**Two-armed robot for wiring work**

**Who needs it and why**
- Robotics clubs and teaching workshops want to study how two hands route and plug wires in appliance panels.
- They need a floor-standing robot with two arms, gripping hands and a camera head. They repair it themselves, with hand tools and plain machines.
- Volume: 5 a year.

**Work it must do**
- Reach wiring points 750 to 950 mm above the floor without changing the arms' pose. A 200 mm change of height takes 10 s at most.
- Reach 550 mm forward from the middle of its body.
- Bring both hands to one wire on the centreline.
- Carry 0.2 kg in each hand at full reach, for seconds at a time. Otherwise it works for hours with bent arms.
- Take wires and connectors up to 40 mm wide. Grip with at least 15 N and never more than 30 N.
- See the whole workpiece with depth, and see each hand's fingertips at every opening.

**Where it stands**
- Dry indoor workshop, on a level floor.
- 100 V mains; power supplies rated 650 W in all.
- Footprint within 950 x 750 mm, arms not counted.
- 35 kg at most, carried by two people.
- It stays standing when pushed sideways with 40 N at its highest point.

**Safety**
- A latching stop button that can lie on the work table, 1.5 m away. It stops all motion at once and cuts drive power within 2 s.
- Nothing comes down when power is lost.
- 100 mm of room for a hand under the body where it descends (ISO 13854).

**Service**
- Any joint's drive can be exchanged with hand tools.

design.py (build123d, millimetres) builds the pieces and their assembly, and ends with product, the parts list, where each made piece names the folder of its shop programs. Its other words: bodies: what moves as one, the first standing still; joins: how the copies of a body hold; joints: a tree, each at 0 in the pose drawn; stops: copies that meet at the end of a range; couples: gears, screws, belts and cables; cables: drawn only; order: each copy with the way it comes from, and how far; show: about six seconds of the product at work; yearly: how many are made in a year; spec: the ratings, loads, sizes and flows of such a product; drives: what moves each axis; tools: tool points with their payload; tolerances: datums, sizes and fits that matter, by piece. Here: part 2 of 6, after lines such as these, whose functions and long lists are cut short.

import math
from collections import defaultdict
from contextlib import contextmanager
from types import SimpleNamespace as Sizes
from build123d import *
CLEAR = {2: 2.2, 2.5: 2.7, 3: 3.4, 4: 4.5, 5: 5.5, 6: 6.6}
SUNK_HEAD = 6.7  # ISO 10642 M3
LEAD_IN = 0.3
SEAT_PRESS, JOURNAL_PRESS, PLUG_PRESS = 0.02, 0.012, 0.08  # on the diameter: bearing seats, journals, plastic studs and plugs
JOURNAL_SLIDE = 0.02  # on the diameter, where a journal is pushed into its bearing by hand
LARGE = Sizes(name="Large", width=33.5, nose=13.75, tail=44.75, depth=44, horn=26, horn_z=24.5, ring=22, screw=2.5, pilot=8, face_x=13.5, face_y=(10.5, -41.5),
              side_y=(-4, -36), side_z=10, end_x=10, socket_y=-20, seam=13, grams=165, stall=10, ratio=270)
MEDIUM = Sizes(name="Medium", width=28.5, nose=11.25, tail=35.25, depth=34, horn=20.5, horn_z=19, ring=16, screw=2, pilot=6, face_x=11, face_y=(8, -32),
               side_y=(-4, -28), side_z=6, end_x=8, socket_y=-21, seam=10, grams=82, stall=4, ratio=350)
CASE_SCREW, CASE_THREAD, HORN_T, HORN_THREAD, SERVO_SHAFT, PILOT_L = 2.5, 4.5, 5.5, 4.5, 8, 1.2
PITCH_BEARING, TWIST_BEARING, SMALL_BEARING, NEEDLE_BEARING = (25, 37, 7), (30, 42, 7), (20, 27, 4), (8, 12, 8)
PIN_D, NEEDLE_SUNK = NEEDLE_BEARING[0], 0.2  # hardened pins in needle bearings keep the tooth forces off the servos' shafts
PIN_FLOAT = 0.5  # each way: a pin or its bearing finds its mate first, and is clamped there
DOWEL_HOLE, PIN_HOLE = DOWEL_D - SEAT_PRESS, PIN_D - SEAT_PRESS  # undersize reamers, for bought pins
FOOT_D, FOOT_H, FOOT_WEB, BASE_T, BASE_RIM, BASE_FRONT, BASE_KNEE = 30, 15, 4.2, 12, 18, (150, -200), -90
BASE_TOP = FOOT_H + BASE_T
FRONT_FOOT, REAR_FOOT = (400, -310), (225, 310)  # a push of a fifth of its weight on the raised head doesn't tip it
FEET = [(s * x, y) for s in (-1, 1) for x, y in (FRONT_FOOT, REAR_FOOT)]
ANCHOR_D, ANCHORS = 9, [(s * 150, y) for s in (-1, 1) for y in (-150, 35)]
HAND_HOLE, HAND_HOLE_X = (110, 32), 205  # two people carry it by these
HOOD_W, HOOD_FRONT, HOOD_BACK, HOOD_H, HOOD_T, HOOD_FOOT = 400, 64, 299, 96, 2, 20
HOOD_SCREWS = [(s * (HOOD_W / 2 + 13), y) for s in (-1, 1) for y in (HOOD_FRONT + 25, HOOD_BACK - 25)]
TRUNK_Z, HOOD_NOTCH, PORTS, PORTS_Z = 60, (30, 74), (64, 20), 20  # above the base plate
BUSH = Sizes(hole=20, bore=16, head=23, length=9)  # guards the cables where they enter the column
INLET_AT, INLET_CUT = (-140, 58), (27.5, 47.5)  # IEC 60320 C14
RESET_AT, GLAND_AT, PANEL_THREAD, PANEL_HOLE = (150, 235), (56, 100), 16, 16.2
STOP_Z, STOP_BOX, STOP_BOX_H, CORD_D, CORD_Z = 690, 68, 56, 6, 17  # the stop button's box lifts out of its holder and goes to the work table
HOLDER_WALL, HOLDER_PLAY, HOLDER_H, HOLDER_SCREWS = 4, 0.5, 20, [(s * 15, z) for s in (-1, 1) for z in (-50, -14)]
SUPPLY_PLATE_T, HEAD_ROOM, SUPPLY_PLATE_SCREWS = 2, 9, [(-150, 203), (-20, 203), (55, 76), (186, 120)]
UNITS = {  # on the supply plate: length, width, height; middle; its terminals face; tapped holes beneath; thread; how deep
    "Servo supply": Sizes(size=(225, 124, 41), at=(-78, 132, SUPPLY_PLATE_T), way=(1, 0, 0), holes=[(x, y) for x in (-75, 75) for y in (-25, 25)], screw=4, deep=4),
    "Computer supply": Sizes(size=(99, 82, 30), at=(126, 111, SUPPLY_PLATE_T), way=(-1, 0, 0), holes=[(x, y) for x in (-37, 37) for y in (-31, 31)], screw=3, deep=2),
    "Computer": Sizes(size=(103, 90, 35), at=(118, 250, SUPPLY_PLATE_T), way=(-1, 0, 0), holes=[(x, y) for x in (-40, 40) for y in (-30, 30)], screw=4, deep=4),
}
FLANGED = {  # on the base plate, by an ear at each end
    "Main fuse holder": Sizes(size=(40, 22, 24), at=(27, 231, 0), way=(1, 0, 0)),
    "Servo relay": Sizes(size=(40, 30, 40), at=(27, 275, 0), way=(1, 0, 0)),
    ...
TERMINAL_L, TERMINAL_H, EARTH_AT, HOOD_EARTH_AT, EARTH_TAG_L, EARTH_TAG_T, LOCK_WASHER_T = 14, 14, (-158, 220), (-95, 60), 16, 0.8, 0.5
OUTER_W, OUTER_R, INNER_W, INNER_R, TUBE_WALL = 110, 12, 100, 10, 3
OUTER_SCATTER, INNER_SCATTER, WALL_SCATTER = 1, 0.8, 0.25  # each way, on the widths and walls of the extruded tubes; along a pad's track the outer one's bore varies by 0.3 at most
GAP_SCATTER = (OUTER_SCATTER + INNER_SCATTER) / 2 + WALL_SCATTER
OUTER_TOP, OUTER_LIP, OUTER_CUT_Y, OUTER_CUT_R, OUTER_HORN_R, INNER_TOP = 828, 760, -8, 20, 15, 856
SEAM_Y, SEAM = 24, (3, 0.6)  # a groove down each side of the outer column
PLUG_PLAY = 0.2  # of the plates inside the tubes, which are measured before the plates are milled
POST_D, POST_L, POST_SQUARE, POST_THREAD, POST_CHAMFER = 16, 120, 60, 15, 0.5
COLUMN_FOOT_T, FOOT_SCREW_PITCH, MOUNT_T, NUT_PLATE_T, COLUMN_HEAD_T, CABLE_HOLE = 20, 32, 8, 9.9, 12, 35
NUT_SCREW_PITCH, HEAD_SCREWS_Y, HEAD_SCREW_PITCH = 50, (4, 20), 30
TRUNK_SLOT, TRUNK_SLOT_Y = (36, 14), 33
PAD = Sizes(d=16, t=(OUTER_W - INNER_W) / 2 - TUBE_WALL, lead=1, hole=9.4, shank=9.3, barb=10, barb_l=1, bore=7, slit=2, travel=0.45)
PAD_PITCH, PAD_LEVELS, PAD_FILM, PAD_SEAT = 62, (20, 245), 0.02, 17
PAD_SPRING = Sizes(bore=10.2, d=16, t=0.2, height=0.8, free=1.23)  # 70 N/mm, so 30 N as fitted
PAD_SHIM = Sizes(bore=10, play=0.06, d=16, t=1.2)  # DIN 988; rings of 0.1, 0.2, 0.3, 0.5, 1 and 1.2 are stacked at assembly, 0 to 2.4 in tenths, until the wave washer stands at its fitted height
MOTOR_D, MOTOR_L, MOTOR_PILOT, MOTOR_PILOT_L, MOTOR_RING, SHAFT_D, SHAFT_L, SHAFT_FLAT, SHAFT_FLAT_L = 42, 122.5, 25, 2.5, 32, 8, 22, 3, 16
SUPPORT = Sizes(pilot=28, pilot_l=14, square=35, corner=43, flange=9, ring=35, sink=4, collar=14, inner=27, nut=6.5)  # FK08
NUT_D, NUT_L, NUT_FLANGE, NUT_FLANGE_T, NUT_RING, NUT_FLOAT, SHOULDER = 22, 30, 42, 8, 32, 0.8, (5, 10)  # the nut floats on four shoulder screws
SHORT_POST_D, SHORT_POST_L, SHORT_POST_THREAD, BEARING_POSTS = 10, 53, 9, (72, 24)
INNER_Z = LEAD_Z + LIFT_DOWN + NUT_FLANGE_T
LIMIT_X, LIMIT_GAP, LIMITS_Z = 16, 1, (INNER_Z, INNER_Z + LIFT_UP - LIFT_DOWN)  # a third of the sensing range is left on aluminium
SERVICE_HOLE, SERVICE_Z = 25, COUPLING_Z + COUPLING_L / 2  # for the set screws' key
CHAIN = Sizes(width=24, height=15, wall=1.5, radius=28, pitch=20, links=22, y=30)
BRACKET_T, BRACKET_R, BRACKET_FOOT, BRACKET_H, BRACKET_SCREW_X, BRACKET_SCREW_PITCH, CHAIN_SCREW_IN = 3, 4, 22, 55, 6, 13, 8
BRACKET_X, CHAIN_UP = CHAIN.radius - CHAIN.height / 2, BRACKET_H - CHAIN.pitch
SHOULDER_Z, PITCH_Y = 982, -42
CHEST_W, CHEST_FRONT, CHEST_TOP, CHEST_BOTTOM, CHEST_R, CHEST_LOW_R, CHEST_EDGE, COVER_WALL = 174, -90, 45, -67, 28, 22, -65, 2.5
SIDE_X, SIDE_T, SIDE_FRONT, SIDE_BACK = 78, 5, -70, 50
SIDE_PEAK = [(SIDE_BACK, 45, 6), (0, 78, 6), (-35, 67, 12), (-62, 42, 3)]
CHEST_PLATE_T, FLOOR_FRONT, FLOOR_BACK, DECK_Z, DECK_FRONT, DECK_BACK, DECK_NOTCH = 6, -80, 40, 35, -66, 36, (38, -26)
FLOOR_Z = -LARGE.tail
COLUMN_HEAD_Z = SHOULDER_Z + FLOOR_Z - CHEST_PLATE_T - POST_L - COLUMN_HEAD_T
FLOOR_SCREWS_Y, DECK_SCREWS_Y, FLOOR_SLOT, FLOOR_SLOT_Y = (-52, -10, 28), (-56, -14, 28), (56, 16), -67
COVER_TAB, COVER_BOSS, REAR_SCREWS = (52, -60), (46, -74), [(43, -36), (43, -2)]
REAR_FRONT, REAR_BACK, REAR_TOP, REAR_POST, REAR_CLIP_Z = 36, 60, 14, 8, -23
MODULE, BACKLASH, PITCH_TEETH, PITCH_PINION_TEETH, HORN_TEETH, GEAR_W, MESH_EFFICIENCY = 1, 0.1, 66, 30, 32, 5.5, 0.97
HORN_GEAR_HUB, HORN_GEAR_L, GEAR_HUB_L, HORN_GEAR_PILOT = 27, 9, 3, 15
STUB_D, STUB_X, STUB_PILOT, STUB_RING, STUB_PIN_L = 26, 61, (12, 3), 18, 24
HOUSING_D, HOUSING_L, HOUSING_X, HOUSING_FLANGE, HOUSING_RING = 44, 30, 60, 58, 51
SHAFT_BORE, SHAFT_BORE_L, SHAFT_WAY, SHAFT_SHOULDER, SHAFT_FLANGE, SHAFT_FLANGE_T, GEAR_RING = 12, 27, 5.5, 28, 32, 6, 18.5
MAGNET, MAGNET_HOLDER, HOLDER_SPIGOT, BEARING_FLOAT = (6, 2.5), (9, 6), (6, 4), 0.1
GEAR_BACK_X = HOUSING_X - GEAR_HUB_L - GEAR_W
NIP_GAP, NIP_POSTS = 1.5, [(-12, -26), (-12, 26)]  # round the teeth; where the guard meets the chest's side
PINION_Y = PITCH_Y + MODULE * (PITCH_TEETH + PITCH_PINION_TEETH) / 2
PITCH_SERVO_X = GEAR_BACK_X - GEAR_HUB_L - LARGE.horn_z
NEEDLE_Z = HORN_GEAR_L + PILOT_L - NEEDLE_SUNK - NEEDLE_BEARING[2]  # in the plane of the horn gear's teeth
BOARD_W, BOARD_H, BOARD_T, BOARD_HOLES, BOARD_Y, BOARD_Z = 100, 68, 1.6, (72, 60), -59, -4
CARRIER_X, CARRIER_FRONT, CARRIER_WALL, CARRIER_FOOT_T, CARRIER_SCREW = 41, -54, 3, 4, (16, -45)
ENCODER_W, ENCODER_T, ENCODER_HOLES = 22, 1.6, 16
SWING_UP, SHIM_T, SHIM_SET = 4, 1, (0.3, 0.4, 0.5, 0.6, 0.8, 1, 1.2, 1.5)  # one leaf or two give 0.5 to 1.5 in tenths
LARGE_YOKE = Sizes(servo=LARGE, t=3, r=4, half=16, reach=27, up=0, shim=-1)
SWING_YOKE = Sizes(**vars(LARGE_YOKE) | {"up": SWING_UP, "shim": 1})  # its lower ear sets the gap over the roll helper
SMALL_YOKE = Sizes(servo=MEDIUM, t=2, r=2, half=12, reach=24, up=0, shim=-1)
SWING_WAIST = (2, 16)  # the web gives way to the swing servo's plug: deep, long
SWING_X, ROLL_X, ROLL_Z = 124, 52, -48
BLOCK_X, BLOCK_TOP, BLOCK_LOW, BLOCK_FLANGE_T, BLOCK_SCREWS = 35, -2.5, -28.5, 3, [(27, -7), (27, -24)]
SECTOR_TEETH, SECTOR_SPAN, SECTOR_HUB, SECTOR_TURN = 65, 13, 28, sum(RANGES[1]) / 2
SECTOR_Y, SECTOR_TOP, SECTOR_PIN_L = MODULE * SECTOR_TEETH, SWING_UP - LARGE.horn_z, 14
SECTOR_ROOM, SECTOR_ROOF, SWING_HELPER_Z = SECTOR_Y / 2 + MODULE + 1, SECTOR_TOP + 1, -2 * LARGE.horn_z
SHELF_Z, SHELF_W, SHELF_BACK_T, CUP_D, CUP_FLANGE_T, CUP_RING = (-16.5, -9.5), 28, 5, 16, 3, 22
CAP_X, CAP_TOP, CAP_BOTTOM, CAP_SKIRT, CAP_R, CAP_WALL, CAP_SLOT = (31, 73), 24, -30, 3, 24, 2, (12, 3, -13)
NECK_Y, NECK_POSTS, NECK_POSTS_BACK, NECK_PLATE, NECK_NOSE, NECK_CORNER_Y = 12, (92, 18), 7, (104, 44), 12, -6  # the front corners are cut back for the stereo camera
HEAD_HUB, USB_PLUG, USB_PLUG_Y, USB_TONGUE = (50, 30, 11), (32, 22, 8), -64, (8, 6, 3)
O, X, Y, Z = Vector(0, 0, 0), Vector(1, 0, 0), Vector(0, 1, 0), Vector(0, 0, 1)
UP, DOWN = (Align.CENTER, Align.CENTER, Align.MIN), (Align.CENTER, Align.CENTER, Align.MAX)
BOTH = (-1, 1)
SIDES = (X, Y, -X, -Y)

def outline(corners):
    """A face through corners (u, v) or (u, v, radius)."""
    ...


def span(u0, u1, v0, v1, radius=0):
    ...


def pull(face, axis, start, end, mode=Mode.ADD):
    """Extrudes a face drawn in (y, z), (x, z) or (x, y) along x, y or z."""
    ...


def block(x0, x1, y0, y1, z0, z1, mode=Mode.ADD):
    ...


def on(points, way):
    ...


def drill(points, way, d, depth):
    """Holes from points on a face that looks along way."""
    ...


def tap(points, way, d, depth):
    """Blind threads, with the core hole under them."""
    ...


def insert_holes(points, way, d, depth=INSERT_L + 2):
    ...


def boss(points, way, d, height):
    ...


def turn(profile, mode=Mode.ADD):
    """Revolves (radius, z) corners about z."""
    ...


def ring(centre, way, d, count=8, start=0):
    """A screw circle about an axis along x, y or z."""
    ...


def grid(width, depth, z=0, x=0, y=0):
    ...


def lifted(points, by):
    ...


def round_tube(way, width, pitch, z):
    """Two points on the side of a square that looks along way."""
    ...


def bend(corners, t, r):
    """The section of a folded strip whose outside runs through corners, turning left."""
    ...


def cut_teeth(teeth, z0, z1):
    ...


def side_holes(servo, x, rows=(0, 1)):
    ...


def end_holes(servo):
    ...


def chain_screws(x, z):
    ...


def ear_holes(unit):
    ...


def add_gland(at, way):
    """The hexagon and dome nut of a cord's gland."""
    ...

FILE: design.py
def make_stop_box():  # z from its top; base, lid and gland are drawn as one
    gland, wall = Vector(0, STOP_BOX / 2, CORD_Z - STOP_BOX_H), EMERGENCY_STOP_PANEL
    with BuildPart() as box:
        pull(square(STOP_BOX, 5), "z", 0, -STOP_BOX_H)
        fillet(box.edges().group_by(Axis.Z)[-1], 2)
        pull(square(STOP_BOX - 2 * wall, 3), "z", -wall, wall - STOP_BOX_H, Mode.SUBTRACT)
        pull(Face(square(STOP_BOX + 2, 6).outer_wire(), [square(STOP_BOX - 1, 4.5).outer_wire()]), "z", -24, -24.6, Mode.SUBTRACT)
        drill([O], Z, EMERGENCY_STOP_D + 0.3, wall)
        add_gland(gland, Y)
        drill([gland - Y * wall], -Y, CORD_D, 30)
    return box.part


def make_usb_plug():
    length, back, t = USB_PLUG
    long, wide, high = USB_TONGUE
    with BuildPart() as plug:
        pull(outline([(0, -t / 2), (length, -t / 2, 3), (length, back - t / 2), (length - t, back - t / 2), (length - t, t / 2, 1), (0, t / 2)]), "z", -t / 2, t / 2)
        block(-long, 0, -wide / 2, wide / 2, -high / 2 - PLUG_PRESS / 4, high / 2 + PLUG_PRESS / 4)
    return plug.part


IEC_INLET_SWITCH_W = 31  # overall width
IEC_INLET_SWITCH_H = 51.5  # overall height
IEC_INLET_SWITCH_CORE = 31  # width of the flange without its screw lugs
IEC_INLET_SWITCH_T = 3  # flange thickness
IEC_INLET_SWITCH_CUT_W = 27.5  # cut-out width
IEC_INLET_SWITCH_CUT_H = 47.5  # cut-out height
IEC_INLET_SWITCH_CUT_R = 2  # largest corner radius of the cut-out
IEC_INLET_SWITCH_SCREWS = []  # screws from the middle, along x; none if it snaps in
IEC_INLET_SWITCH_SCREW = 3.4  # screw hole, countersunk for M3
IEC_INLET_SWITCH_CLIPS = [-1, 1]  # sides with a snap, -1 and 1; none if it is screwed
IEC_INLET_SWITCH_PANEL = 2  # panel thickness (snap-in: exact, screwed: the most)
IEC_INLET_SWITCH_INLET_Y = -13.5  # middle of the inlet from the middle of the cut-out
IEC_INLET_SWITCH_FUSE_Y = [0.3]  # middle of the fuse drawer; none without a fuse
IEC_INLET_SWITCH_SWITCH_Y = 14  # middle of the switch
IEC_INLET_SWITCH_TILT = 9  # the rocker's tilt to either side
IEC_INLET_SWITCH_BEHIND = 24  # depth of the body behind the panel's outside
IEC_INLET_SWITCH_TAB = 4.8  # tab width, 0.8 thick
IEC_INLET_SWITCH_TAB_L = 8  # tab length


def make_iec_inlet_switch_inlet():
    floor = IEC_INLET_SWITCH_T - 16.5  # the pins stand on it
    with BuildPart() as inlet:
        with BuildSketch():
            RectangleRounded(IEC_INLET_SWITCH_CORE, IEC_INLET_SWITCH_H, 2)
            for x in IEC_INLET_SWITCH_SCREWS:
                with Locations((x, 0)):
                    Circle(IEC_INLET_SWITCH_W / 2 - abs(x))
            make_hull()
        extrude(amount=IEC_INLET_SWITCH_T)
        with BuildSketch():
            RectangleRounded(IEC_INLET_SWITCH_CUT_W - 0.4, IEC_INLET_SWITCH_CUT_H - 0.4, IEC_INLET_SWITCH_CUT_R + 0.3)
        extrude(amount=-IEC_INLET_SWITCH_BEHIND)
        with BuildSketch(Plane.XY.offset(IEC_INLET_SWITCH_T)):
            with Locations((0, IEC_INLET_SWITCH_INLET_Y)):
                Polygon((-12.3, -8.3), (12.3, -8.3), (12.3, 3.3), (7.3, 8.3), (-7.3, 8.3), (-12.3, 3.3), align=None)
        extrude(amount=-16.5, mode=Mode.SUBTRACT)
        with Locations((-7, IEC_INLET_SWITCH_INLET_Y - 2, floor - 0.5), (7, IEC_INLET_SWITCH_INLET_Y - 2, floor - 0.5), (0, IEC_INLET_SWITCH_INLET_Y + 2, floor - 0.5)):
            Box(2, 4, 15.5, align=(Align.CENTER, Align.CENTER, Align.MIN))
        with Locations((-7, IEC_INLET_SWITCH_INLET_Y - 2, -IEC_INLET_SWITCH_BEHIND), (7, IEC_INLET_SWITCH_INLET_Y - 2, -IEC_INLET_SWITCH_BEHIND), (0, IEC_INLET_SWITCH_INLET_Y + 2, -IEC_INLET_SWITCH_BEHIND), *[(x, IEC_INLET_SWITCH_SWITCH_Y + y, -IEC_INLET_SWITCH_BEHIND) for x in (-4, 4) for y in (-3.5, 3.5)]):
            Box(0.8, IEC_INLET_SWITCH_TAB, 2 * IEC_INLET_SWITCH_TAB_L)
        with Locations((0, IEC_INLET_SWITCH_SWITCH_Y, IEC_INLET_SWITCH_T)):
            Box(19.2, 13, 18, mode=Mode.SUBTRACT)  # the rocker's well
        for x in IEC_INLET_SWITCH_SCREWS:
            with Locations((x, 0, IEC_INLET_SWITCH_T)):
                CounterSinkHole(IEC_INLET_SWITCH_SCREW / 2, 3.2)
        for side in IEC_INLET_SWITCH_CLIPS:  # snaps that spring out behind the panel
            with BuildSketch(Plane.XZ):
                Polygon((side * (IEC_INLET_SWITCH_CUT_W / 2 - 0.5), -IEC_INLET_SWITCH_PANEL - 0.1), (side * (IEC_INLET_SWITCH_CUT_W / 2 + 1), -IEC_INLET_SWITCH_PANEL - 0.1), (side * (IEC_INLET_SWITCH_CUT_W / 2 - 0.5), -IEC_INLET_SWITCH_PANEL - 7), align=None)
            extrude(amount=4, both=True)
        for y in IEC_INLET_SWITCH_FUSE_Y:
            with BuildSketch(Plane.XY.offset(IEC_INLET_SWITCH_T)):
                with Locations((0, y)):
                    Rectangle(24, 8)
                    Rectangle(23, 7, mode=Mode.SUBTRACT)
                with Locations((0, y - 3)):
                    Rectangle(7, 2)  # notch to pull the drawer out
            extrude(amount=-1.5, mode=Mode.SUBTRACT)
    return inlet.part


def make_iec_inlet_switch_rocker():
    with BuildPart() as rocker:
        with BuildSketch(Plane.XZ):
            Polygon((-8.8, 3.2), (0, 1.8), (8.8, 3.2), (8.2, -3), (-8.2, -3), align=None)
        extrude(amount=6.3, both=True)
    return rocker.part.moved(Location((0, IEC_INLET_SWITCH_SWITCH_Y, IEC_INLET_SWITCH_T - 1), (0, -IEC_INLET_SWITCH_TILT, 0)))


EMERGENCY_STOP_D = 22  # threaded body in the hole
EMERGENCY_STOP_COLLAR = 29.5  # collar diameter
EMERGENCY_STOP_COLLAR_H = 11  # collar height
EMERGENCY_STOP_HEAD = 40  # mushroom head diameter
EMERGENCY_STOP_HEAD_H = 19  # head height
EMERGENCY_STOP_RISE = 39  # head's top above the panel, without a key
EMERGENCY_STOP_TRAVEL = 5  # travel to the latch
EMERGENCY_STOP_KEY_D = 0  # lock barrel in the head, 0 for twist release
EMERGENCY_STOP_PANEL = 2  # panel thickness that it is drawn for
EMERGENCY_STOP_MAX_PANEL = 5  # thickest panel
EMERGENCY_STOP_NUT = 29  # fixing ring diameter
EMERGENCY_STOP_NUT_H = 6  # fixing ring height
EMERGENCY_STOP_DEEP = 47  # depth behind the panel's front, without solder tabs
EMERGENCY_STOP_BLOCK_W = 10  # width of one contact block
EMERGENCY_STOP_BLOCK_L = 38  # length of the contact blocks
EMERGENCY_STOP_BLOCKS = 2  # contact blocks side by side
EMERGENCY_STOP_SCREW = 5.5  # head of a terminal screw, turned from behind (0: solder tabs)
EMERGENCY_STOP_TERM_W = 0  # solder tab's width (0: screw terminals)
EMERGENCY_STOP_TERM_T = 0  # solder tab's thickness
EMERGENCY_STOP_TERM_L = 0  # solder tab's length


def make_emergency_stop_body():
    with BuildPart() as body:
        Cylinder(EMERGENCY_STOP_COLLAR / 2, EMERGENCY_STOP_COLLAR_H, align=(Align.CENTER, Align.CENTER, Align.MIN))
        fillet(body.edges().group_by(Axis.Z)[-1], 1.2)
        Cylinder(EMERGENCY_STOP_D / 2, EMERGENCY_STOP_MAX_PANEL + EMERGENCY_STOP_NUT_H + 2, rotation=(180, 0, 0), align=(Align.CENTER, Align.CENTER, Align.MIN))
        with Locations((0, 0, EMERGENCY_STOP_COLLAR_H)):
            Cylinder(0.41 * EMERGENCY_STOP_D + 0.15, 2 * EMERGENCY_STOP_TRAVEL + 2, mode=Mode.SUBTRACT)  # the head's stem slides here
    return body.part


def make_emergency_stop_head():
    with BuildPart() as head:
        with Locations((0, 0, EMERGENCY_STOP_RISE - EMERGENCY_STOP_HEAD_H / 2)):
            Cylinder(EMERGENCY_STOP_HEAD / 2, EMERGENCY_STOP_HEAD_H)
        fillet(head.edges().group_by(Axis.Z)[-1], 0.5 * EMERGENCY_STOP_HEAD_H)
        fillet(head.edges().group_by(Axis.Z)[0], 1.5)
        with Locations((0, 0, EMERGENCY_STOP_COLLAR_H - 0.8)):
            Cylinder(0.41 * EMERGENCY_STOP_D, EMERGENCY_STOP_RISE - EMERGENCY_STOP_COLLAR_H - 2, align=(Align.CENTER, Align.CENTER, Align.MIN))
        if EMERGENCY_STOP_KEY_D:
            with Locations((0, 0, EMERGENCY_STOP_RISE - 1)):
                Cylinder(EMERGENCY_STOP_KEY_D / 2, 5, align=(Align.CENTER, Align.CENTER, Align.MIN))
            with Locations((0, 0, EMERGENCY_STOP_RISE + 4)):
                Box(2, 0.55 * EMERGENCY_STOP_KEY_D, 6, mode=Mode.SUBTRACT)  # keyway
        else:
            with BuildSketch(Plane.XY.offset(EMERGENCY_STOP_RISE)):  # arrows that show the way to turn
                for a in (0, 120, 240):
                    SlotArc(CenterArc((0, 0), 0.19 * EMERGENCY_STOP_HEAD, a, 60), 0.035 * EMERGENCY_STOP_HEAD)
                    with Locations(Location((0.19 * EMERGENCY_STOP_HEAD * math.cos(math.radians(a)), 0.19 * EMERGENCY_STOP_HEAD * math.sin(math.radians(a)), 0), (0, 0, a + 30))):
                        RegularPolygon(0.07 * EMERGENCY_STOP_HEAD, 3)
            extrude(amount=-0.7, mode=Mode.SUBTRACT)
    return head.part


def make_emergency_stop_nut():
    with BuildPart() as nut:
        with Locations((0, 0, -EMERGENCY_STOP_PANEL - EMERGENCY_STOP_NUT_H / 2)):
            Cylinder(EMERGENCY_STOP_NUT / 2, EMERGENCY_STOP_NUT_H)
            with PolarLocations(EMERGENCY_STOP_NUT / 2, 12):
                Cylinder(0.05 * EMERGENCY_STOP_NUT, EMERGENCY_STOP_NUT_H, mode=Mode.SUBTRACT)
            Cylinder(EMERGENCY_STOP_D / 2, EMERGENCY_STOP_NUT_H, mode=Mode.SUBTRACT)
    return nut.part


def make_emergency_stop_contacts():
    top = -EMERGENCY_STOP_MAX_PANEL - EMERGENCY_STOP_NUT_H - 2
    with BuildPart() as contacts:
        with Locations((0, 0, top - 3)):
            Box(EMERGENCY_STOP_COLLAR, EMERGENCY_STOP_COLLAR, 6)  # coupling on the body's end
        fillet(contacts.edges().filter_by(Axis.Z), 2)
        with Locations((0, 0, (top - 6 - EMERGENCY_STOP_DEEP) / 2)):
            with GridLocations(EMERGENCY_STOP_BLOCK_W, 0, EMERGENCY_STOP_BLOCKS, 1):
                Box(EMERGENCY_STOP_BLOCK_W - 0.3, EMERGENCY_STOP_BLOCK_L, EMERGENCY_STOP_DEEP + top - 6)
        if EMERGENCY_STOP_SCREW:
            with GridLocations(EMERGENCY_STOP_BLOCK_W, EMERGENCY_STOP_BLOCK_L, EMERGENCY_STOP_BLOCKS, 2):
                with Locations((0, 0, 8 - EMERGENCY_STOP_DEEP)):
                    Box(4.5, 12, 4.5, mode=Mode.SUBTRACT)  # the wire goes in at the block's end
            with GridLocations(EMERGENCY_STOP_BLOCK_W, EMERGENCY_STOP_BLOCK_L - 10, EMERGENCY_STOP_BLOCKS, 2):
                with Locations((0, 0, -EMERGENCY_STOP_DEEP)):
                    Cylinder(EMERGENCY_STOP_SCREW / 2 + 0.5, 6, mode=Mode.SUBTRACT)
                with Locations((0, 0, 2.2 - EMERGENCY_STOP_DEEP)):
                    Cylinder(EMERGENCY_STOP_SCREW / 2, 2.4)  # terminal screw, sunk
                with Locations((0, 0, 1 - EMERGENCY_STOP_DEEP)):
                    Box(EMERGENCY_STOP_SCREW, 1, 1.6, mode=Mode.SUBTRACT)
        else:
            with Locations((0, 0, -EMERGENCY_STOP_DEEP - EMERGENCY_STOP_TERM_L / 2)):
                with GridLocations(EMERGENCY_STOP_BLOCK_W, EMERGENCY_STOP_BLOCK_L - 1.6 * EMERGENCY_STOP_TERM_W, EMERGENCY_STOP_BLOCKS, 2):
                    Box(EMERGENCY_STOP_TERM_W, EMERGENCY_STOP_TERM_T, EMERGENCY_STOP_TERM_L)
    return contacts.part


# ---------------------------------------------------------------- base and column

def under(unit, holes):
    """Where a unit's holes lie on the base plate."""
    way = Vector(unit.way)
    return [Vector(unit.at[:2]) + way * u + Z.cross(way) * v for u, v in holes]


EAR_SCREWS = [p for unit in FLANGED.values() for p in under(unit, ear_holes(unit))]


def make_base_plate():
    (x, y), rim = FRONT_FOOT, BASE_RIM
    side, back = (size + rim for size in REAR_FOOT)
    half = [(*BASE_FRONT, 80), (x - rim, y - rim, 15), (x + rim, y - rim, 15), (x + rim, y + rim, 15), (side, BASE_KNEE, 80), (side, back, 15)]
    with BuildPart() as plate:
        pull(outline(half + [(-x, y, r) for x, y, r in half[::-1]]), "z", 0, BASE_T)
        with BuildSketch():
            with GridLocations(2 * HAND_HOLE_X, 1, 2, 1):
                SlotOverall(*HAND_HOLE, rotation=90)
        extrude(amount=BASE_T, mode=Mode.SUBTRACT)
        drill(ANCHORS, -Z, ANCHOR_D, BASE_T)
        drill(FEET, -Z, 5, BASE_T)
        drill([*HOOD_SCREWS, *SUPPLY_PLATE_SCREWS, *EAR_SCREWS, EARTH_AT], -Z, 4, BASE_T)
        drill(grid(POST_SQUARE, POST_SQUARE), -Z, CLEAR[6], BASE_T)
        for unit in UNITS.values():
            drill(under(unit, unit.holes), -Z, HEAD_ROOM, BASE_T)
    return plate.part


def make_supply_plate():  # lifts out with both supplies and the computer
    w, front, back = HOOD_W / 2 - 6, HOOD_FRONT + 4, HOOD_BACK - 4
    with BuildPart() as plate:
        pull(outline([(-w, front, 5), (w, front, 5), (w, 158, 5), (74, 158, 5), (74, 200, 5), (w - 22, 200, 5), (w - 22, back, 5), (62, back, 5), (62, 210, 5), (-w, 210, 5)]), "z", 0, SUPPLY_PLATE_T)
        drill(SUPPLY_PLATE_SCREWS, -Z, CLEAR[4], SUPPLY_PLATE_T)
        for unit in UNITS.values():
            drill(under(unit, unit.holes), -Z, CLEAR[unit.screw], SUPPLY_PLATE_T)
    return plate.part


def make_base_hood():
    w, corner = HOOD_W / 2, 2 * HOOD_T
    with BuildPart() as hood:
        pull(bend([(w + HOOD_FOOT, HOOD_T), (w, HOOD_T), (w, HOOD_H), (-w, HOOD_H), (-w, HOOD_T), (-w - HOOD_FOOT, HOOD_T)], HOOD_T, HOOD_T), "y", HOOD_FRONT + corner, HOOD_BACK - corner)
        pull(bend([(HOOD_BACK, 1), (HOOD_BACK, HOOD_H), (HOOD_FRONT, HOOD_H), (HOOD_FRONT, 1)], HOOD_T, HOOD_T), "x", corner - w, w - corner)
        drill(HOOD_SCREWS, -Z, CLEAR[4], HOOD_T)
        drill([(*RESET_AT, HOOD_H), (*GLAND_AT, HOOD_H)], Z, PANEL_HOLE, HOOD_T)
        pull(span(-HOOD_NOTCH[0] / 2, HOOD_NOTCH[0] / 2, -10, HOOD_NOTCH[1], 8), "y", HOOD_FRONT, HOOD_FRONT + HOOD_T, Mode.SUBTRACT)  # it lifts off over the cables; the column covers the notch
        x = UNITS["Computer"].at[0]
        pull(span(x - PORTS[0] / 2, x + PORTS[0] / 2, PORTS_Z - PORTS[1] / 2, PORTS_Z + PORTS[1] / 2, 3), "y", HOOD_BACK, HOOD_BACK - HOOD_T, Mode.SUBTRACT)
        drill([(HOOD_EARTH_AT[0], HOOD_BACK, HOOD_EARTH_AT[1])], Y, CLEAR[4], HOOD_T)
        x, z = INLET_AT
        pull(span(x - INLET_CUT[0] / 2, x + INLET_CUT[0] / 2, z - INLET_CUT[1] / 2, z + INLET_CUT[1] / 2, 1), "y", HOOD_BACK, HOOD_BACK - HOOD_T, Mode.SUBTRACT)
        with BuildSketch(Plane.YZ):  # vents
            with Locations(((HOOD_FRONT + HOOD_BACK) / 2, HOOD_H / 2)):
                with GridLocations(12, 1, 12, 1):
                    SlotOverall(44, 4, rotation=90)
        extrude(amount=w, both=True, mode=Mode.SUBTRACT)
    return hood.part


def square(width, radius):
    return span(-width / 2, width / 2, -width / 2, width / 2, radius)


def make_outer_column():
    w, top, lip = OUTER_W / 2, OUTER_TOP - BASE_TOP, OUTER_LIP - BASE_TOP
    with BuildPart() as column:
        pull(square(OUTER_W, OUTER_R), "z", 0, top)
        pull(square(OUTER_W - 2 * TUBE_WALL, OUTER_R - TUBE_WALL), "z", 0, top, Mode.SUBTRACT)
        pull(outline([(-w - 5, lip), (OUTER_CUT_Y, lip, OUTER_CUT_R), (OUTER_CUT_Y, top, OUTER_HORN_R), (w, top), (w, top + 5), (-w - 5, top + 5)]), "x", -w, w, Mode.SUBTRACT)
        for s in BOTH:
            block(s * w, s * (w - SEAM[1]), SEAM_Y - SEAM[0] / 2, SEAM_Y + SEAM[0] / 2, 0, top, Mode.SUBTRACT)
        for way in SIDES:
            drill(round_tube(way, OUTER_W, FOOT_SCREW_PITCH, COLUMN_FOOT_T / 2), way, CLEAR[5], TUBE_WALL)
        drill([(0, w, TRUNK_Z)], Y, BUSH.hole, TUBE_WALL)
        drill([(0, w, SERVICE_Z - BASE_TOP)], Y, SERVICE_HOLE, TUBE_WALL)
        drill([(LIMIT_X, w, z - BASE_TOP) for z in LIMITS_Z], Y, 8, TUBE_WALL)
        drill([(x, w, STOP_Z + z - BASE_TOP) for x, z in HOLDER_SCREWS], Y, 3, TUBE_WALL)
    return column.part


STOP_Y = HOLDER_WALL + HOLDER_PLAY + STOP_BOX / 2  # from the column's back


def make_stop_holder():
    wall, room = HOLDER_WALL, STOP_BOX + 2 * HOLDER_PLAY
    x, low = HOLDER_SCREWS[2]
    with BuildPart() as holder:
        pull(span(-x - 8, x + 8, low - 8, HOLDER_H, 6), "y", 0, wall)
        pull(Pos(0, STOP_Y) * square(room + 2 * wall, 5 + wall), "z", -wall, HOLDER_H)
        pull(outline([(wall, -wall), (wall, low - 8), (STOP_BOX, -wall)]), "x", -wall / 2, wall / 2)
        pull(Pos(0, STOP_Y) * square(room, 5), "z", 0, HOLDER_H, Mode.SUBTRACT)
        pull(span(-13, 13, 3, HOLDER_H + 10, 6), "y", STOP_Y, STOP_Y + room, Mode.SUBTRACT)
        drill(across(HOLDER_SCREWS, wall), Y, CLEAR[3], wall)
    return holder.part


def head_screws(width, z):
    """Where the column's head plate is screwed: the sides and the back."""
    return [(X * s, [Vector(s * width / 2, y, z) for y in HEAD_SCREWS_Y]) for s in BOTH] + [(Y, round_tube(Y, width, HEAD_SCREW_PITCH, z))]


def nut_screws(width, z):
    """Two a side, but for the corner where the chain passes."""
    return [(way, [p for p in round_tube(way, width, NUT_SCREW_PITCH, z) if min(p.X, p.Y) < 0]) for way in SIDES]


SPRUNG_ROWS = [(-X, PAD_LEVELS), (-Y, PAD_LEVELS[:1]), (Y, PAD_LEVELS[1:])]  # the arms' weight leans on the other pads, above in front and below behind


def pad_spots(way, levels=PAD_LEVELS):
    return [p for z in levels for p in round_tube(way, INNER_W, PAD_PITCH, z)]


def sprung(way, z):
    return any(way == side and z in levels for side, levels in SPRUNG_ROWS)


def seat_depth(way, z):
    """A pad's seat takes its shim, and its wave washer if it has one."""
    return PAD_SHIM.t + PAD_SPRING.height * sprung(way, z)


def make_inner_column():
    with BuildPart() as column:
        pull(square(INNER_W, INNER_R), "z", 0, INNER_TOP - INNER_Z)
        pull(square(INNER_W - 2 * TUBE_WALL, INNER_R - TUBE_WALL), "z", 0, INNER_TOP - INNER_Z, Mode.SUBTRACT)
        for way in SIDES:
            drill(pad_spots(way), way, PAD.hole, TUBE_WALL)
            for z in PAD_LEVELS:
                drill(pad_spots(way, [z]), way, PAD_SEAT, seat_depth(way, z))
        for way, points in nut_screws(INNER_W, NUT_PLATE_T / 2) + head_screws(INNER_W, COLUMN_HEAD_Z + COLUMN_HEAD_T / 2 - INNER_Z):
            with on(points, way):
                CounterSinkHole(CLEAR[3] / 2, SUNK_HEAD / 2, TUBE_WALL + 1, counter_sink_angle=90)
    return column.part


def make_slide_pad():  # z from under its head
    r, top, shank = PAD.d / 2, PAD.t - PAD_FILM, PAD.shank / 2
    catch = -(TUBE_WALL + WALL_SCATTER + GAP_SCATTER + PAD.travel)  # the barb leaves the washer its travel over the thickest shims and wall
    end = catch - PAD.barb_l
    with BuildPart() as pad:
        turn([(0, end), (shank - 0.2, end), (PAD.barb / 2, catch - 0.3), (PAD.barb / 2, catch), (shank, catch), (shank, 0), (r, 0), (r, top - PAD.lead), (r - 2 * PAD.lead, top), (0, top)])
        drill([Z * end], -Z, PAD.bore, -end)
        for turned in (0, 90):
            Box(PAD.d, PAD.slit, -end, rotation=(0, 0, turned), align=DOWN, mode=Mode.SUBTRACT)
    return pad.part


OUTER_PLUG, INNER_PLUG = OUTER_W - 2 * TUBE_WALL - PLUG_PLAY, INNER_W - 2 * TUBE_WALL - PLUG_PLAY


def trunk_slot():
    return span(-TRUNK_SLOT[0] / 2, TRUNK_SLOT[0] / 2, TRUNK_SLOT_Y - TRUNK_SLOT[1] / 2, TRUNK_SLOT_Y + TRUNK_SLOT[1] / 2, 6)

def make_column_foot():
    with BuildPart() as foot:
        pull(square(OUTER_PLUG, OUTER_R - 2), "z", 0, COLUMN_FOOT_T)
        drill([O], -Z, POST_SQUARE - 6, COLUMN_FOOT_T)
        drill(grid(POST_SQUARE, POST_SQUARE), -Z, CLEAR[6], COLUMN_FOOT_T)
        for way in SIDES:
            tap(round_tube(way, OUTER_PLUG, FOOT_SCREW_PITCH, COLUMN_FOOT_T / 2), way, 5, 10)
    return foot.part


def make_lift_mount():
    with BuildPart() as mount:
        pull(square(INNER_PLUG, INNER_R - 2), "z", 0, MOUNT_T)
        drill([O], -Z, MOTOR_PILOT + 0.1, MOUNT_T)
        drill(grid(POST_SQUARE, POST_SQUARE), -Z, CLEAR[6], MOUNT_T)
        drill(ring(O, Z, MOTOR_RING, 4, 45) + grid(*BEARING_POSTS), -Z, CLEAR[4], MOUNT_T)
        pull(trunk_slot(), "z", 0, MOUNT_T, Mode.SUBTRACT)
    return mount.part


def notched_plate(x, room):
    """A plate inside the column, less the corner where the chain stands."""
    w, r, y = INNER_PLUG / 2, INNER_R - 2, CHAIN.y - CHAIN.width / 2 - room
    return outline([(-w, -w, r), (w, -w, r), (w, y, 2), (x, y, 4.5), (x, w, 2), (-w, w, r)])


def bracket_screws(s, z):
    return [Vector(s * BRACKET_SCREW_X, CHAIN.y + t * BRACKET_SCREW_PITCH / 2, z) for t in BOTH]


def make_bearing_plate():
    with BuildPart() as plate:
        pull(notched_plate(BRACKET_X - 1.5, room=1), "z", 0, -MOUNT_T)
        drill([O], Z, SUPPORT.pilot, MOUNT_T)
        drill(ring(O, Z, SUPPORT.ring, 4, 45) + bracket_screws(1, 0), Z, 3, MOUNT_T)
        drill(grid(*BEARING_POSTS), Z, CLEAR[4], MOUNT_T)
    return plate.part


def make_chain_bracket():
    x = BRACKET_X
    with BuildPart() as bracket:
        pull(bend([(x - BRACKET_FOOT, 0), (x, 0), (x, BRACKET_H)], BRACKET_T, BRACKET_R), "y", -CHAIN.width / 2, CHAIN.width / 2)
        drill(lifted(bracket_screws(1, 0), -Y * CHAIN.y), -Z, CLEAR[3], BRACKET_T)
        drill(lifted(chain_screws(x, 0), -Y * CHAIN.y), X, 3, BRACKET_T)
    return bracket.part


TRUNK_POST = Vector(-POST_SQUARE / 2, -POST_SQUARE / 2)


def make_nut_plate():
    with BuildPart() as plate:
        pull(notched_plate(BRACKET_X - BRACKET_T - 3, room=2), "z", 0, NUT_PLATE_T)
        drill([O], -Z, NUT_D + 2 * NUT_FLOAT, NUT_PLATE_T)
        drill(ring(O, Z, NUT_RING, 4, 45), -Z, SHOULDER[0] + 2 * NUT_FLOAT, NUT_PLATE_T)
        drill([TRUNK_POST], -Z, CLEAR[6], NUT_PLATE_T)
        drill(bracket_screws(-1, 0), -Z, 3, NUT_PLATE_T)
        for way, points in nut_screws(INNER_PLUG, NUT_PLATE_T / 2):
            tap(points, way, 3, 7.5)
    return plate.part


def make_column_head():
    with BuildPart() as plate:
        pull(square(INNER_PLUG, INNER_R - 2), "z", 0, COLUMN_HEAD_T)
        drill([O], -Z, CABLE_HOLE, COLUMN_HEAD_T)
        drill(grid(POST_SQUARE, POST_SQUARE), -Z, CLEAR[6], COLUMN_HEAD_T)
        for way, points in head_screws(INNER_PLUG, COLUMN_HEAD_T / 2):
            tap(points, way, 3, 7.5)
    return plate.part


def make_post(d, length, thread, depth):
    with BuildPart() as post:
        Cylinder(d / 2, length, align=UP)
        chamfer(post.edges().filter_by(GeomType.CIRCLE), POST_CHAMFER)
        tap([O], -Z, thread, depth)
        tap([Z * length], Z, thread, depth)
    return post.part


def make_column_post():
    return make_post(POST_D, POST_L, 6, POST_THREAD)


# ---------------------------------------------------------------- chest

def pitch_servo_screws(s, z):
    return [Vector(s * (PITCH_SERVO_X + p.Z), PINION_Y + p.X, z) for p in end_holes(LARGE)]


def make_chest_floor():
    t = CHEST_PLATE_T
    half = [(SIDE_X - 20, FLOOR_FRONT, 4), (SIDE_X, SIDE_FRONT + 6, 2), (SIDE_X, FLOOR_BACK, 2)]
    with BuildPart() as floor:
        pull(outline(half + [(-x, y, r) for x, y, r in half[::-1]]), "z", 0, -t)
        pull(span(-FLOOR_SLOT[0] / 2, FLOOR_SLOT[0] / 2, FLOOR_SLOT_Y - FLOOR_SLOT[1] / 2, FLOOR_SLOT_Y + FLOOR_SLOT[1] / 2, 6), "z", 0, -t, Mode.SUBTRACT)
        pull(span(-18, 18, -36, -15, 6), "z", 0, -t, Mode.SUBTRACT)
        drill(grid(POST_SQUARE, POST_SQUARE), Z, CLEAR[6], t)
        for s in BOTH:
            pull(span(s * 44, s * 66, -52, 28, 6), "z", 0, -t, Mode.SUBTRACT)
            drill(pitch_servo_screws(s, 0), Z, CLEAR[2.5] + 0.2, t)  # the play lets the servo follow its gear's pin
            drill([(s * x, y) for x, y in (COVER_BOSS, CARRIER_SCREW)], Z, 3, t)
            tap([(s * SIDE_X, y, -t / 2) for y in FLOOR_SCREWS_Y], X * s, 3, 8.5)
    return floor.part


def make_chest_deck():
    t, (notch, back) = CHEST_PLATE_T, DECK_NOTCH
    half = [(SIDE_X, DECK_FRONT, 2), (SIDE_X, DECK_BACK, 2), (notch, DECK_BACK, 4), (notch, back, 8)]
    with BuildPart() as deck:
        pull(outline(half + [(-x, y, r) for x, y, r in half[::-1]]), "z", 0, t)
        pull(span(-22, 22, -56, -38, 6), "z", 0, t, Mode.SUBTRACT)
        drill(grid(*NECK_POSTS, y=NECK_Y + NECK_POSTS_BACK), -Z, CLEAR[4], t)
        for s in BOTH:
            drill([(s * COVER_TAB[0], COVER_TAB[1])], -Z, 3, t)
            tap([(s * SIDE_X, y, t / 2) for y in DECK_SCREWS_Y], X * s, 3, 8.5)
    return deck.part


SIDE_SCREWS = [(y, FLOOR_Z - CHEST_PLATE_T / 2) for y in FLOOR_SCREWS_Y], [(y, DECK_Z + CHEST_PLATE_T / 2) for y in DECK_SCREWS_Y]


def make_chest_side():
    low, x = FLOOR_Z - CHEST_PLATE_T - 3, SIDE_T / 2
    with BuildPart() as side:
        pull(outline([(SIDE_FRONT + 7, low, 3), (SIDE_BACK, low, 6), *SIDE_PEAK, (SIDE_FRONT, 38, 3), (SIDE_FRONT, low + 10, 3)]), "x", -x, x)
        drill([(x, PITCH_Y, 0)], X, HOUSING_D + 0.2, SIDE_T)
        drill([(x, PINION_Y, 0)], X, STUB_PILOT[0], SIDE_T)
        pull(span(-28, 12, 48, 60, 5), "x", -x, x, Mode.SUBTRACT)
        drill(ring((x, PITCH_Y, 0), X, HOUSING_RING, 4, 45) + ring((x, PINION_Y, 0), X, STUB_RING, 4, 45), X, CLEAR[3], SIDE_T)
        drill([(x, y, z) for y, z in SIDE_SCREWS[0] + SIDE_SCREWS[1] + REAR_SCREWS + NIP_POSTS], X, CLEAR[3], SIDE_T)
    return side.part


def chest_body(inset, back, top):
    """The chest's outside, round at its upright and its lower corners."""
    w = CHEST_W / 2 - inset
    with BuildPart(mode=Mode.PRIVATE) as body:
        pull(outline([(-w, CHEST_FRONT + inset, CHEST_R - inset), (w, CHEST_FRONT + inset, CHEST_R - inset), (w, 0), (-w, 0)]), "z", CHEST_BOTTOM, top)
        pull(outline([(-w, CHEST_BOTTOM + inset, CHEST_LOW_R - inset), (w, CHEST_BOTTOM + inset, CHEST_LOW_R - inset), (w, top), (-w, top)]), "y", CHEST_FRONT - 1, back, Mode.INTERSECT)
    return body.part


def make_chest_cover():
    deck, floor = DECK_Z + CHEST_PLATE_T, FLOOR_Z - CHEST_PLATE_T
    with BuildPart() as cover:
        add(chest_body(0, CHEST_EDGE, CHEST_TOP))
        add(chest_body(COVER_WALL, CHEST_EDGE + 1, CHEST_TOP + 1), mode=Mode.SUBTRACT)
        for s in BOTH:  # tabs on the deck and bosses under the floor
            x, y = s * COVER_TAB[0], COVER_TAB[1]
            pull(outline([(x - 9, CHEST_FRONT + 1), (x + 9, CHEST_FRONT + 1), (x + 6, y + 6, 5), (x - 6, y + 6, 5)]), "z", deck, deck + 3)
            drill([(x, y, deck + 3)], Z, CLEAR[3], 3)
            x, y = s * COVER_BOSS[0], COVER_BOSS[1]
            boss([(x, y, floor)], -Z, 11, floor - CHEST_BOTTOM - 1)
            drill([(x, y, floor)], Z, CLEAR[3], 3)
            drill([(x, y, floor - 3)], Z, 6.5, floor - CHEST_BOTTOM)
    return cover.part


REAR_CLIP = (Vector(SIDE_X - REAR_POST / 2, REAR_BACK, REAR_CLIP_Z), Y, Z)  # its screw, the face, and the way from the loom to the screw


def make_rear_cover():  # open at the top, over the hub's plugs, where the arms' looms leave
    inside = SIDE_X - REAR_POST
    with BuildPart() as cover:
        pull(outline([(REAR_FRONT, FLOOR_Z), (REAR_BACK, FLOOR_Z), (REAR_BACK, REAR_TOP, 5), (REAR_FRONT, REAR_TOP)]), "x", -SIDE_X, SIDE_X)
        block(-inside, inside, REAR_FRONT, REAR_BACK - COVER_WALL, FLOOR_Z, REAR_TOP, Mode.SUBTRACT)
        for s in BOTH:
            insert_holes([(s * SIDE_X, y, z) for y, z in REAR_SCREWS], X * s, 3)
            insert_holes([(s * REAR_CLIP[0].X, REAR_BACK, REAR_CLIP_Z)], Y, 3)
        with BuildSketch(Plane.XZ.offset(-REAR_BACK)):  # vents
            with GridLocations(10, 1, 13, 1):
                SlotOverall(14, 3, rotation=90)
        extrude(amount=COVER_WALL, mode=Mode.SUBTRACT)
    return cover.part


BOARD_SCREWS = [Vector(p.X, BOARD_Y, BOARD_Z + p.Y) for p in grid(*BOARD_HOLES)]


def encoder_screws(x):
    return [Vector(x, PITCH_Y, s * ENCODER_HOLES / 2) for s in BOTH]


def make_board_carrier():
    back, top = CARRIER_FRONT + CARRIER_WALL, BOARD_Z + BOARD_H / 2
    with BuildPart() as carrier:
        block(-CARRIER_X, CARRIER_X, CARRIER_FRONT, back, FLOOR_Z, top)
        block(-CARRIER_X, CARRIER_X, CARRIER_FRONT, -39, FLOOR_Z, FLOOR_Z + CARRIER_FOOT_T)
        pull(span(-26, 26, -28, 18, 6), "y", CARRIER_FRONT, back, Mode.SUBTRACT)
        boss(BOARD_SCREWS, Y, 7.5, back - BOARD_Y)
        insert_holes(BOARD_SCREWS, -Y, 3)
        for s in BOTH:
            pull(outline([(back, FLOOR_Z), (-39, FLOOR_Z), (PITCH_Y + 11, -14), (PITCH_Y + 11, 14, 3), (back, 14)]), "x", s * CARRIER_X, s * (CARRIER_X - 5))
            insert_holes(encoder_screws(s * CARRIER_X), X * s, 2.5, 5)
            drill([(s * CARRIER_SCREW[0], CARRIER_SCREW[1], FLOOR_Z)], -Z, CLEAR[3], CARRIER_FOOT_T)
    return carrier.part


def make_distribution_board():
    with BuildPart() as board:
        Box(BOARD_W, BOARD_H, BOARD_T, align=UP)
        drill(grid(*BOARD_HOLES), -Z, 3.2, BOARD_T)
    return board.part


def make_pitch_housing():
    seat, width, c = (PITCH_BEARING[1] - SEAT_PRESS) / 2, PITCH_BEARING[2], LEAD_IN
    r, flange, face, shoulder = HOUSING_D / 2, HOUSING_FLANGE / 2, SIDE_X - HOUSING_X, PITCH_BEARING[1] / 2 - 1.5
    with BuildPart() as housing:
        turn([(seat + c, 0), (r - c, 0), (r, c), (r, face - 5), (flange - c, face - 5), (flange, face - 5 + c), (flange, face - c), (flange - c, face), (r, face), (r, HOUSING_L - 0.5), (r - 0.5, HOUSING_L),
              (seat + c, HOUSING_L), (seat, HOUSING_L - c), (seat, HOUSING_L - width), (shoulder, HOUSING_L - width), (shoulder, width + BEARING_FLOAT), (seat, width + BEARING_FLOAT), (seat, c)])
        drill(ring(Z * face, Z, HOUSING_RING, 4, 45), Z, 3, 5)
    return housing.part


SHAFT_END = SWING_X - LARGE_YOKE.reach - HOUSING_X


def make_pitch_shaft():  # tight in the outboard bearing only; the rest slides
    r, flange, c = (PITCH_BEARING[0] + JOURNAL_PRESS) / 2, SHAFT_FLANGE / 2, LEAD_IN
    slide, tight = (PITCH_BEARING[0] - JOURNAL_SLIDE) / 2, HOUSING_L - PITCH_BEARING[2]
    back, pilot = SHAFT_END - SHAFT_FLANGE_T, LARGE.pilot / 2 - 0.05
    with BuildPart() as shaft:
        turn([(0, 0), (slide - c, 0), (slide, c), (slide, tight - c), (r, tight), (r, HOUSING_L), (SHAFT_SHOULDER / 2, HOUSING_L), (SHAFT_SHOULDER / 2, back), (flange - c, back), (flange, back + c),
              (flange, SHAFT_END - c), (flange - c, SHAFT_END), (pilot, SHAFT_END), (pilot, SHAFT_END + 2 - c), (pilot - c, SHAFT_END + 2), (0, SHAFT_END + 2)])
        drill([O], -Z, SHAFT_BORE, SHAFT_BORE_L)
        drill([O], -Z, SHAFT_WAY, SHAFT_END + 2)
        tap(ring(O, Z, GEAR_RING, 6), -Z, 3, 9)
        tap(ring(Z * SHAFT_END, Z, LARGE.ring), Z, 2.5, 4)
    return shaft.part


def make_pitch_gear():
    tip, back, hub, pilot, c = MODULE * (PITCH_TEETH / 2 + 1), -GEAR_HUB_L - GEAR_W, SHAFT_SHOULDER / 2, SHAFT_BORE / 2 - 0.02, LEAD_IN
    with BuildPart() as gear:
        turn([(0, back), (tip, back), (tip, -GEAR_HUB_L), (hub + 1, -GEAR_HUB_L), (hub, 1 - GEAR_HUB_L), (hub, 0), (pilot, 0), (pilot, 3 - c), (pilot - c, 3), (0, 3)])
        cut_teeth(PITCH_TEETH, back, -GEAR_HUB_L)
        drill([Z * back], -Z, HOLDER_SPIGOT[0], HOLDER_SPIGOT[1] + 0.5)
        drill(ring(O, Z, GEAR_RING, 6), Z, CLEAR[3], -back)
        drill(ring(-Z * GEAR_HUB_L, Z, 45, 12, 15), Z, 7.5, GEAR_W)  # too small for a finger
    return gear.part


def make_magnet_holder():  # keeps the magnet's field out of the steel gear
    (d, length), spigot, c = MAGNET_HOLDER, HOLDER_SPIGOT[0] / 2 - 0.025, LEAD_IN
    with BuildPart() as holder:
        turn([(0, -HOLDER_SPIGOT[1]), (spigot - c, -HOLDER_SPIGOT[1]), (spigot, c - HOLDER_SPIGOT[1]), (spigot, 0), (d / 2, 0), (d / 2, length - c), (d / 2 - c, length), (0, length)])
        drill([Z * length], Z, MAGNET[0] + 0.1, MAGNET[1])
    return holder.part


def make_nip_guard():  # a cup over the pinion that fills both nips of the mesh
    x0, roof, edge = GEAR_BACK_X - 1, HOUSING_X + 1.5, PITCH_Y + HOUSING_D / 2 + 2
    pinion, wheel = (MODULE * (teeth / 2 + 1) + NIP_GAP for teeth in (PITCH_PINION_TEETH, PITCH_TEETH))
    cup, horn = pinion + COVER_WALL, NIP_POSTS[1][1] + 5
    half = [(edge, horn, 3), (-6, horn, 4), (2, cup, 6), (PINION_Y + cup, cup, cup - 2)]
    with BuildPart() as guard:
        pull(outline(half + [(y, -z, r) for y, z, r in half[::-1]]), "x", x0, roof + CAP_WALL)
        drill([(x0, PINION_Y, 0)], -X, 2 * pinion, roof - x0)
        drill([(x0, PITCH_Y, 0)], -X, 2 * wheel, GEAR_W + 1 + NIP_GAP)
        drill([(roof, PINION_Y, 0)], -X, STUB_D + 1, CAP_WALL)
        boss([(SIDE_X, y, z) for y, z in NIP_POSTS], -X, 9, SIDE_X - roof - 1)
        insert_holes([(SIDE_X, y, z) for y, z in NIP_POSTS], X, 3)
    return guard.part


def make_pinion_stub():  # holds the pin that the pitch pinion runs on
    r, bore, length, pilot, c = STUB_D / 2, PIN_HOLE / 2, SIDE_X - STUB_X, STUB_PILOT[0] / 2 - 0.015, LEAD_IN
    with BuildPart() as stub:
        turn([(bore, 0), (r - c, 0), (r, c), (r, length - c), (r - c, length), (pilot, length), (pilot, length + STUB_PILOT[1] - c), (pilot - c, length + STUB_PILOT[1]), (bore, length + STUB_PILOT[1])])
        tap(ring(Z * length, Z, STUB_RING, 4, 45), Z, 3, 9)
    return stub.part


def pilot_profile(d, z, way):
    """The spigot that centres a hub on a horn or in a plate, from the axis outward."""
    r = d / 2 - 0.04
    return [(0, z + way * PILOT_L), (r - LEAD_IN, z + way * PILOT_L), (r, z + way * (PILOT_L - LEAD_IN)), (r, z)]


def make_horn_gear(teeth=HORN_TEETH):
    tip, hub, top = MODULE * (teeth / 2 + 1), HORN_GEAR_HUB / 2, GEAR_HUB_L + GEAR_W
    seat, mouth = (NEEDLE_BEARING[1] - SEAT_PRESS) / 2, HORN_GEAR_L + PILOT_L
    with BuildPart() as gear:
        turn([*pilot_profile(LARGE.pilot, 0, -1), (hub, 0), (hub, GEAR_HUB_L), (tip, GEAR_HUB_L), (tip, top), (hub, top), (hub, HORN_GEAR_L), *pilot_profile(HORN_GEAR_PILOT, HORN_GEAR_L, 1)[::-1]])
        turn([(0, NEEDLE_Z), (seat, NEEDLE_Z), (seat, mouth - LEAD_IN), (seat + LEAD_IN, mouth), (0, mouth)], Mode.SUBTRACT)
        cut_teeth(teeth, GEAR_HUB_L, top)
        drill(ring(O, Z, LARGE.ring), -Z, CLEAR[2.5], HORN_GEAR_L)
    return gear.part


def make_pitch_pinion():
    return make_horn_gear(PITCH_PINION_TEETH)


# ---------------------------------------------------------------- arms

def ear_face(yoke, s):
    """How far out the horn's ear (1) or the idler's (-1) ends."""
    return yoke.servo.horn_z + yoke.up * (s > 0) + SHIM_T * (s == yoke.shim) + yoke.t


def make_yoke(yoke):  # its ears take the horn at +x and the idler at -x; the web lies at -z
    servo, web = yoke.servo, -Z * yoke.reach
    horn, idler = ear_face(yoke, 1), ear_face(yoke, -1)
    with BuildPart() as part:
        pull(bend([(-idler, yoke.half), (-idler, -yoke.reach), (horn, -yoke.reach), (horn, yoke.half)], yoke.t, yoke.r), "y", -yoke.half, yoke.half)
        with BuildSketch(Plane.YZ):
            Circle(yoke.half)
            Rectangle(2 * yoke.half, yoke.reach, align=(Align.CENTER, Align.MAX))
        extrude(amount=horn + idler, both=True, mode=Mode.INTERSECT)
        drill(ring(X * horn, X, servo.ring), X, CLEAR[servo.screw], horn + idler)
        drill([X * horn], X, servo.pilot + 0.2, horn + idler)
        drill([web], -Z, servo.pilot + 0.2, yoke.t)
        drill(ring(web, Z, servo.ring, 8 if servo is LARGE else 4), -Z, CLEAR[servo.screw], yoke.t)
        if servo is MEDIUM:
            drill(SMALL_WEB_HOLES, -Z, CLEAR[CASE_SCREW], yoke.t)
    return part.part


SMALL_WEB_HOLES = grid(2 * MEDIUM.end_x, 2 * MEDIUM.side_z, -SMALL_YOKE.reach)


def make_large_yoke():
    return make_yoke(LARGE_YOKE)


def make_small_yoke():
    return make_yoke(SMALL_YOKE)


def make_swing_yoke():
    (deep, long), edge = SWING_WAIST, SWING_YOKE.half
    with BuildPart() as yoke:
        add(make_yoke(SWING_YOKE))
        for s in BOTH:
            half = [(long / 2, s * (edge - deep), 3), (long / 2 + 2 * deep, s * (edge + deep), 0)]
            pull(Pos(SWING_UP, 0) * outline(half + [(-x, y, r) for x, y, r in half[::-1]]), "z", -SWING_YOKE.reach, 0, Mode.SUBTRACT)
    return yoke.part


def make_shim(yoke, t=SHIM_T):
    with BuildPart() as shim:
        Cylinder(yoke.half - 1, t, align=UP)
        drill(ring(O, Z, yoke.servo.ring), -Z, CLEAR[yoke.servo.screw], t)
        drill([O], -Z, yoke.servo.pilot + 0.2, t)
    return shim.part


def make_large_shim():
    return make_shim(LARGE_YOKE)


def make_medium_shim():
    return make_shim(SMALL_YOKE)


def make_sector_blank():
    half = 180 * SECTOR_SPAN / SECTOR_TEETH
    with BuildPart() as blank:
        with BuildSketch():
            Circle(SECTOR_Y / 2 + MODULE)
            add(outline([(0, 0), *(tuple(Vector(SECTOR_Y, 0).rotate(Axis.Z, s * half))[:2] for s in BOTH)]), mode=Mode.INTERSECT)
            Circle(SECTOR_HUB / 2)
        extrude(amount=SWING_UP / 2, both=True)
        fillet([edge for edge in blank.edges().filter_by(Axis.Z) if 0 < edge.center().X < SECTOR_HUB / 2 and abs(edge.center().Y) > 1], 2)
        drill([Z * SWING_UP / 2], Z, PIN_HOLE, SWING_UP)
        drill(ring(Z * SWING_UP / 2, Z, LARGE.ring, 8, SECTOR_TURN), Z, CLEAR[2.5], SWING_UP)
    return blank.part


def make_swing_sector():
    with BuildPart() as sector:
        add(make_sector_blank())
        cut_teeth(SECTOR_TEETH, -SWING_UP / 2, SWING_UP / 2)
    return sector.part


SHELF_SCREWS = [Vector(p.X, LARGE.tail + SHELF_BACK_T, SWING_UP + p.Z) for p in end_holes(LARGE)]
CUP_FOOT, CUP_TOP = SECTOR_TOP + 1, SHELF_Z[1] + CUP_FLANGE_T


def cup_screws(y, z):
    return ring((0, y, z), Z, CUP_RING, 4, 45)


def make_sector_bracket():  # a shelf on the swing servo's tail, over the second servo's sector
    w, (low, top) = SHELF_W / 2, SHELF_Z
    with BuildPart() as bracket:
        pull(outline([(-w, LARGE.tail, 1), (w, LARGE.tail, 1), (w, SECTOR_Y + w, w - 1), (-w, SECTOR_Y + w, w - 1)]), "z", low, SWING_UP + LARGE.side_z + 4)
        block(-w, w, LARGE.tail + SHELF_BACK_T, 2 * SECTOR_Y, top, LARGE.depth, Mode.SUBTRACT)
        drill([(0, SECTOR_Y, top)], Z, CUP_D + 2 * PIN_FLOAT, top - low)
        drill(cup_screws(SECTOR_Y, top), Z, 2.5, top - low)
        drill(SHELF_SCREWS, Y, CLEAR[2.5] + 0.2, SHELF_BACK_T)
    return bracket.part


def make_bearing_cup():  # holds the sector's needle bearing, and floats on the shelf until it is screwed down
    r, flange, seat, shelf, c = CUP_D / 2, SHELF_W / 2, (NEEDLE_BEARING[1] - SEAT_PRESS) / 2, SHELF_Z[1], LEAD_IN
    floor = CUP_FOOT + NEEDLE_SUNK + NEEDLE_BEARING[2] + 1
    with BuildPart() as cup:
        turn([(0, floor), (seat, floor), (seat, CUP_FOOT + c), (seat + c, CUP_FOOT), (r - c, CUP_FOOT), (r, CUP_FOOT + c), (r, shelf), (flange, shelf), (flange, CUP_TOP - c), (flange - c, CUP_TOP), (0, CUP_TOP)])
        drill(cup_screws(0, CUP_TOP), Z, 2.5 + 2 * PIN_FLOAT, CUP_FLANGE_T)
    return cup.part


SECTOR_GUARD_SCREW = Vector(-LARGE.width / 2 - COVER_WALL, -LARGE.side_y[1], SWING_UP - LARGE.side_z)


def make_sector_guard():  # fills the sectors' nip on the chest's side; y from the mesh
    x, y, z = SECTOR_GUARD_SCREW
    with BuildPart() as guard:
        pull(span(-8, 8, SECTOR_ROOF, z + 4, 1), "x", x, x + COVER_WALL)
        pull(span(x - 6, x + COVER_WALL, -8, 8), "z", SECTOR_TOP - SWING_UP - 0.5, SECTOR_ROOF + 4)
        drill([(0, s * SECTOR_Y / 2, SECTOR_ROOF) for s in BOTH], Z, 2 * SECTOR_ROOM, SWING_UP + 2)
        drill([(x, s * (y - SECTOR_Y / 2), z) for s in BOTH], -X, CLEAR[2.5], COVER_WALL)
    return guard.part


BLOCK_SEAT = [Vector(LARGE.width / 2 + BLOCK_FLANGE_T, -p.Y, SWING_UP + p.Z) for p in side_holes(LARGE, 0)]
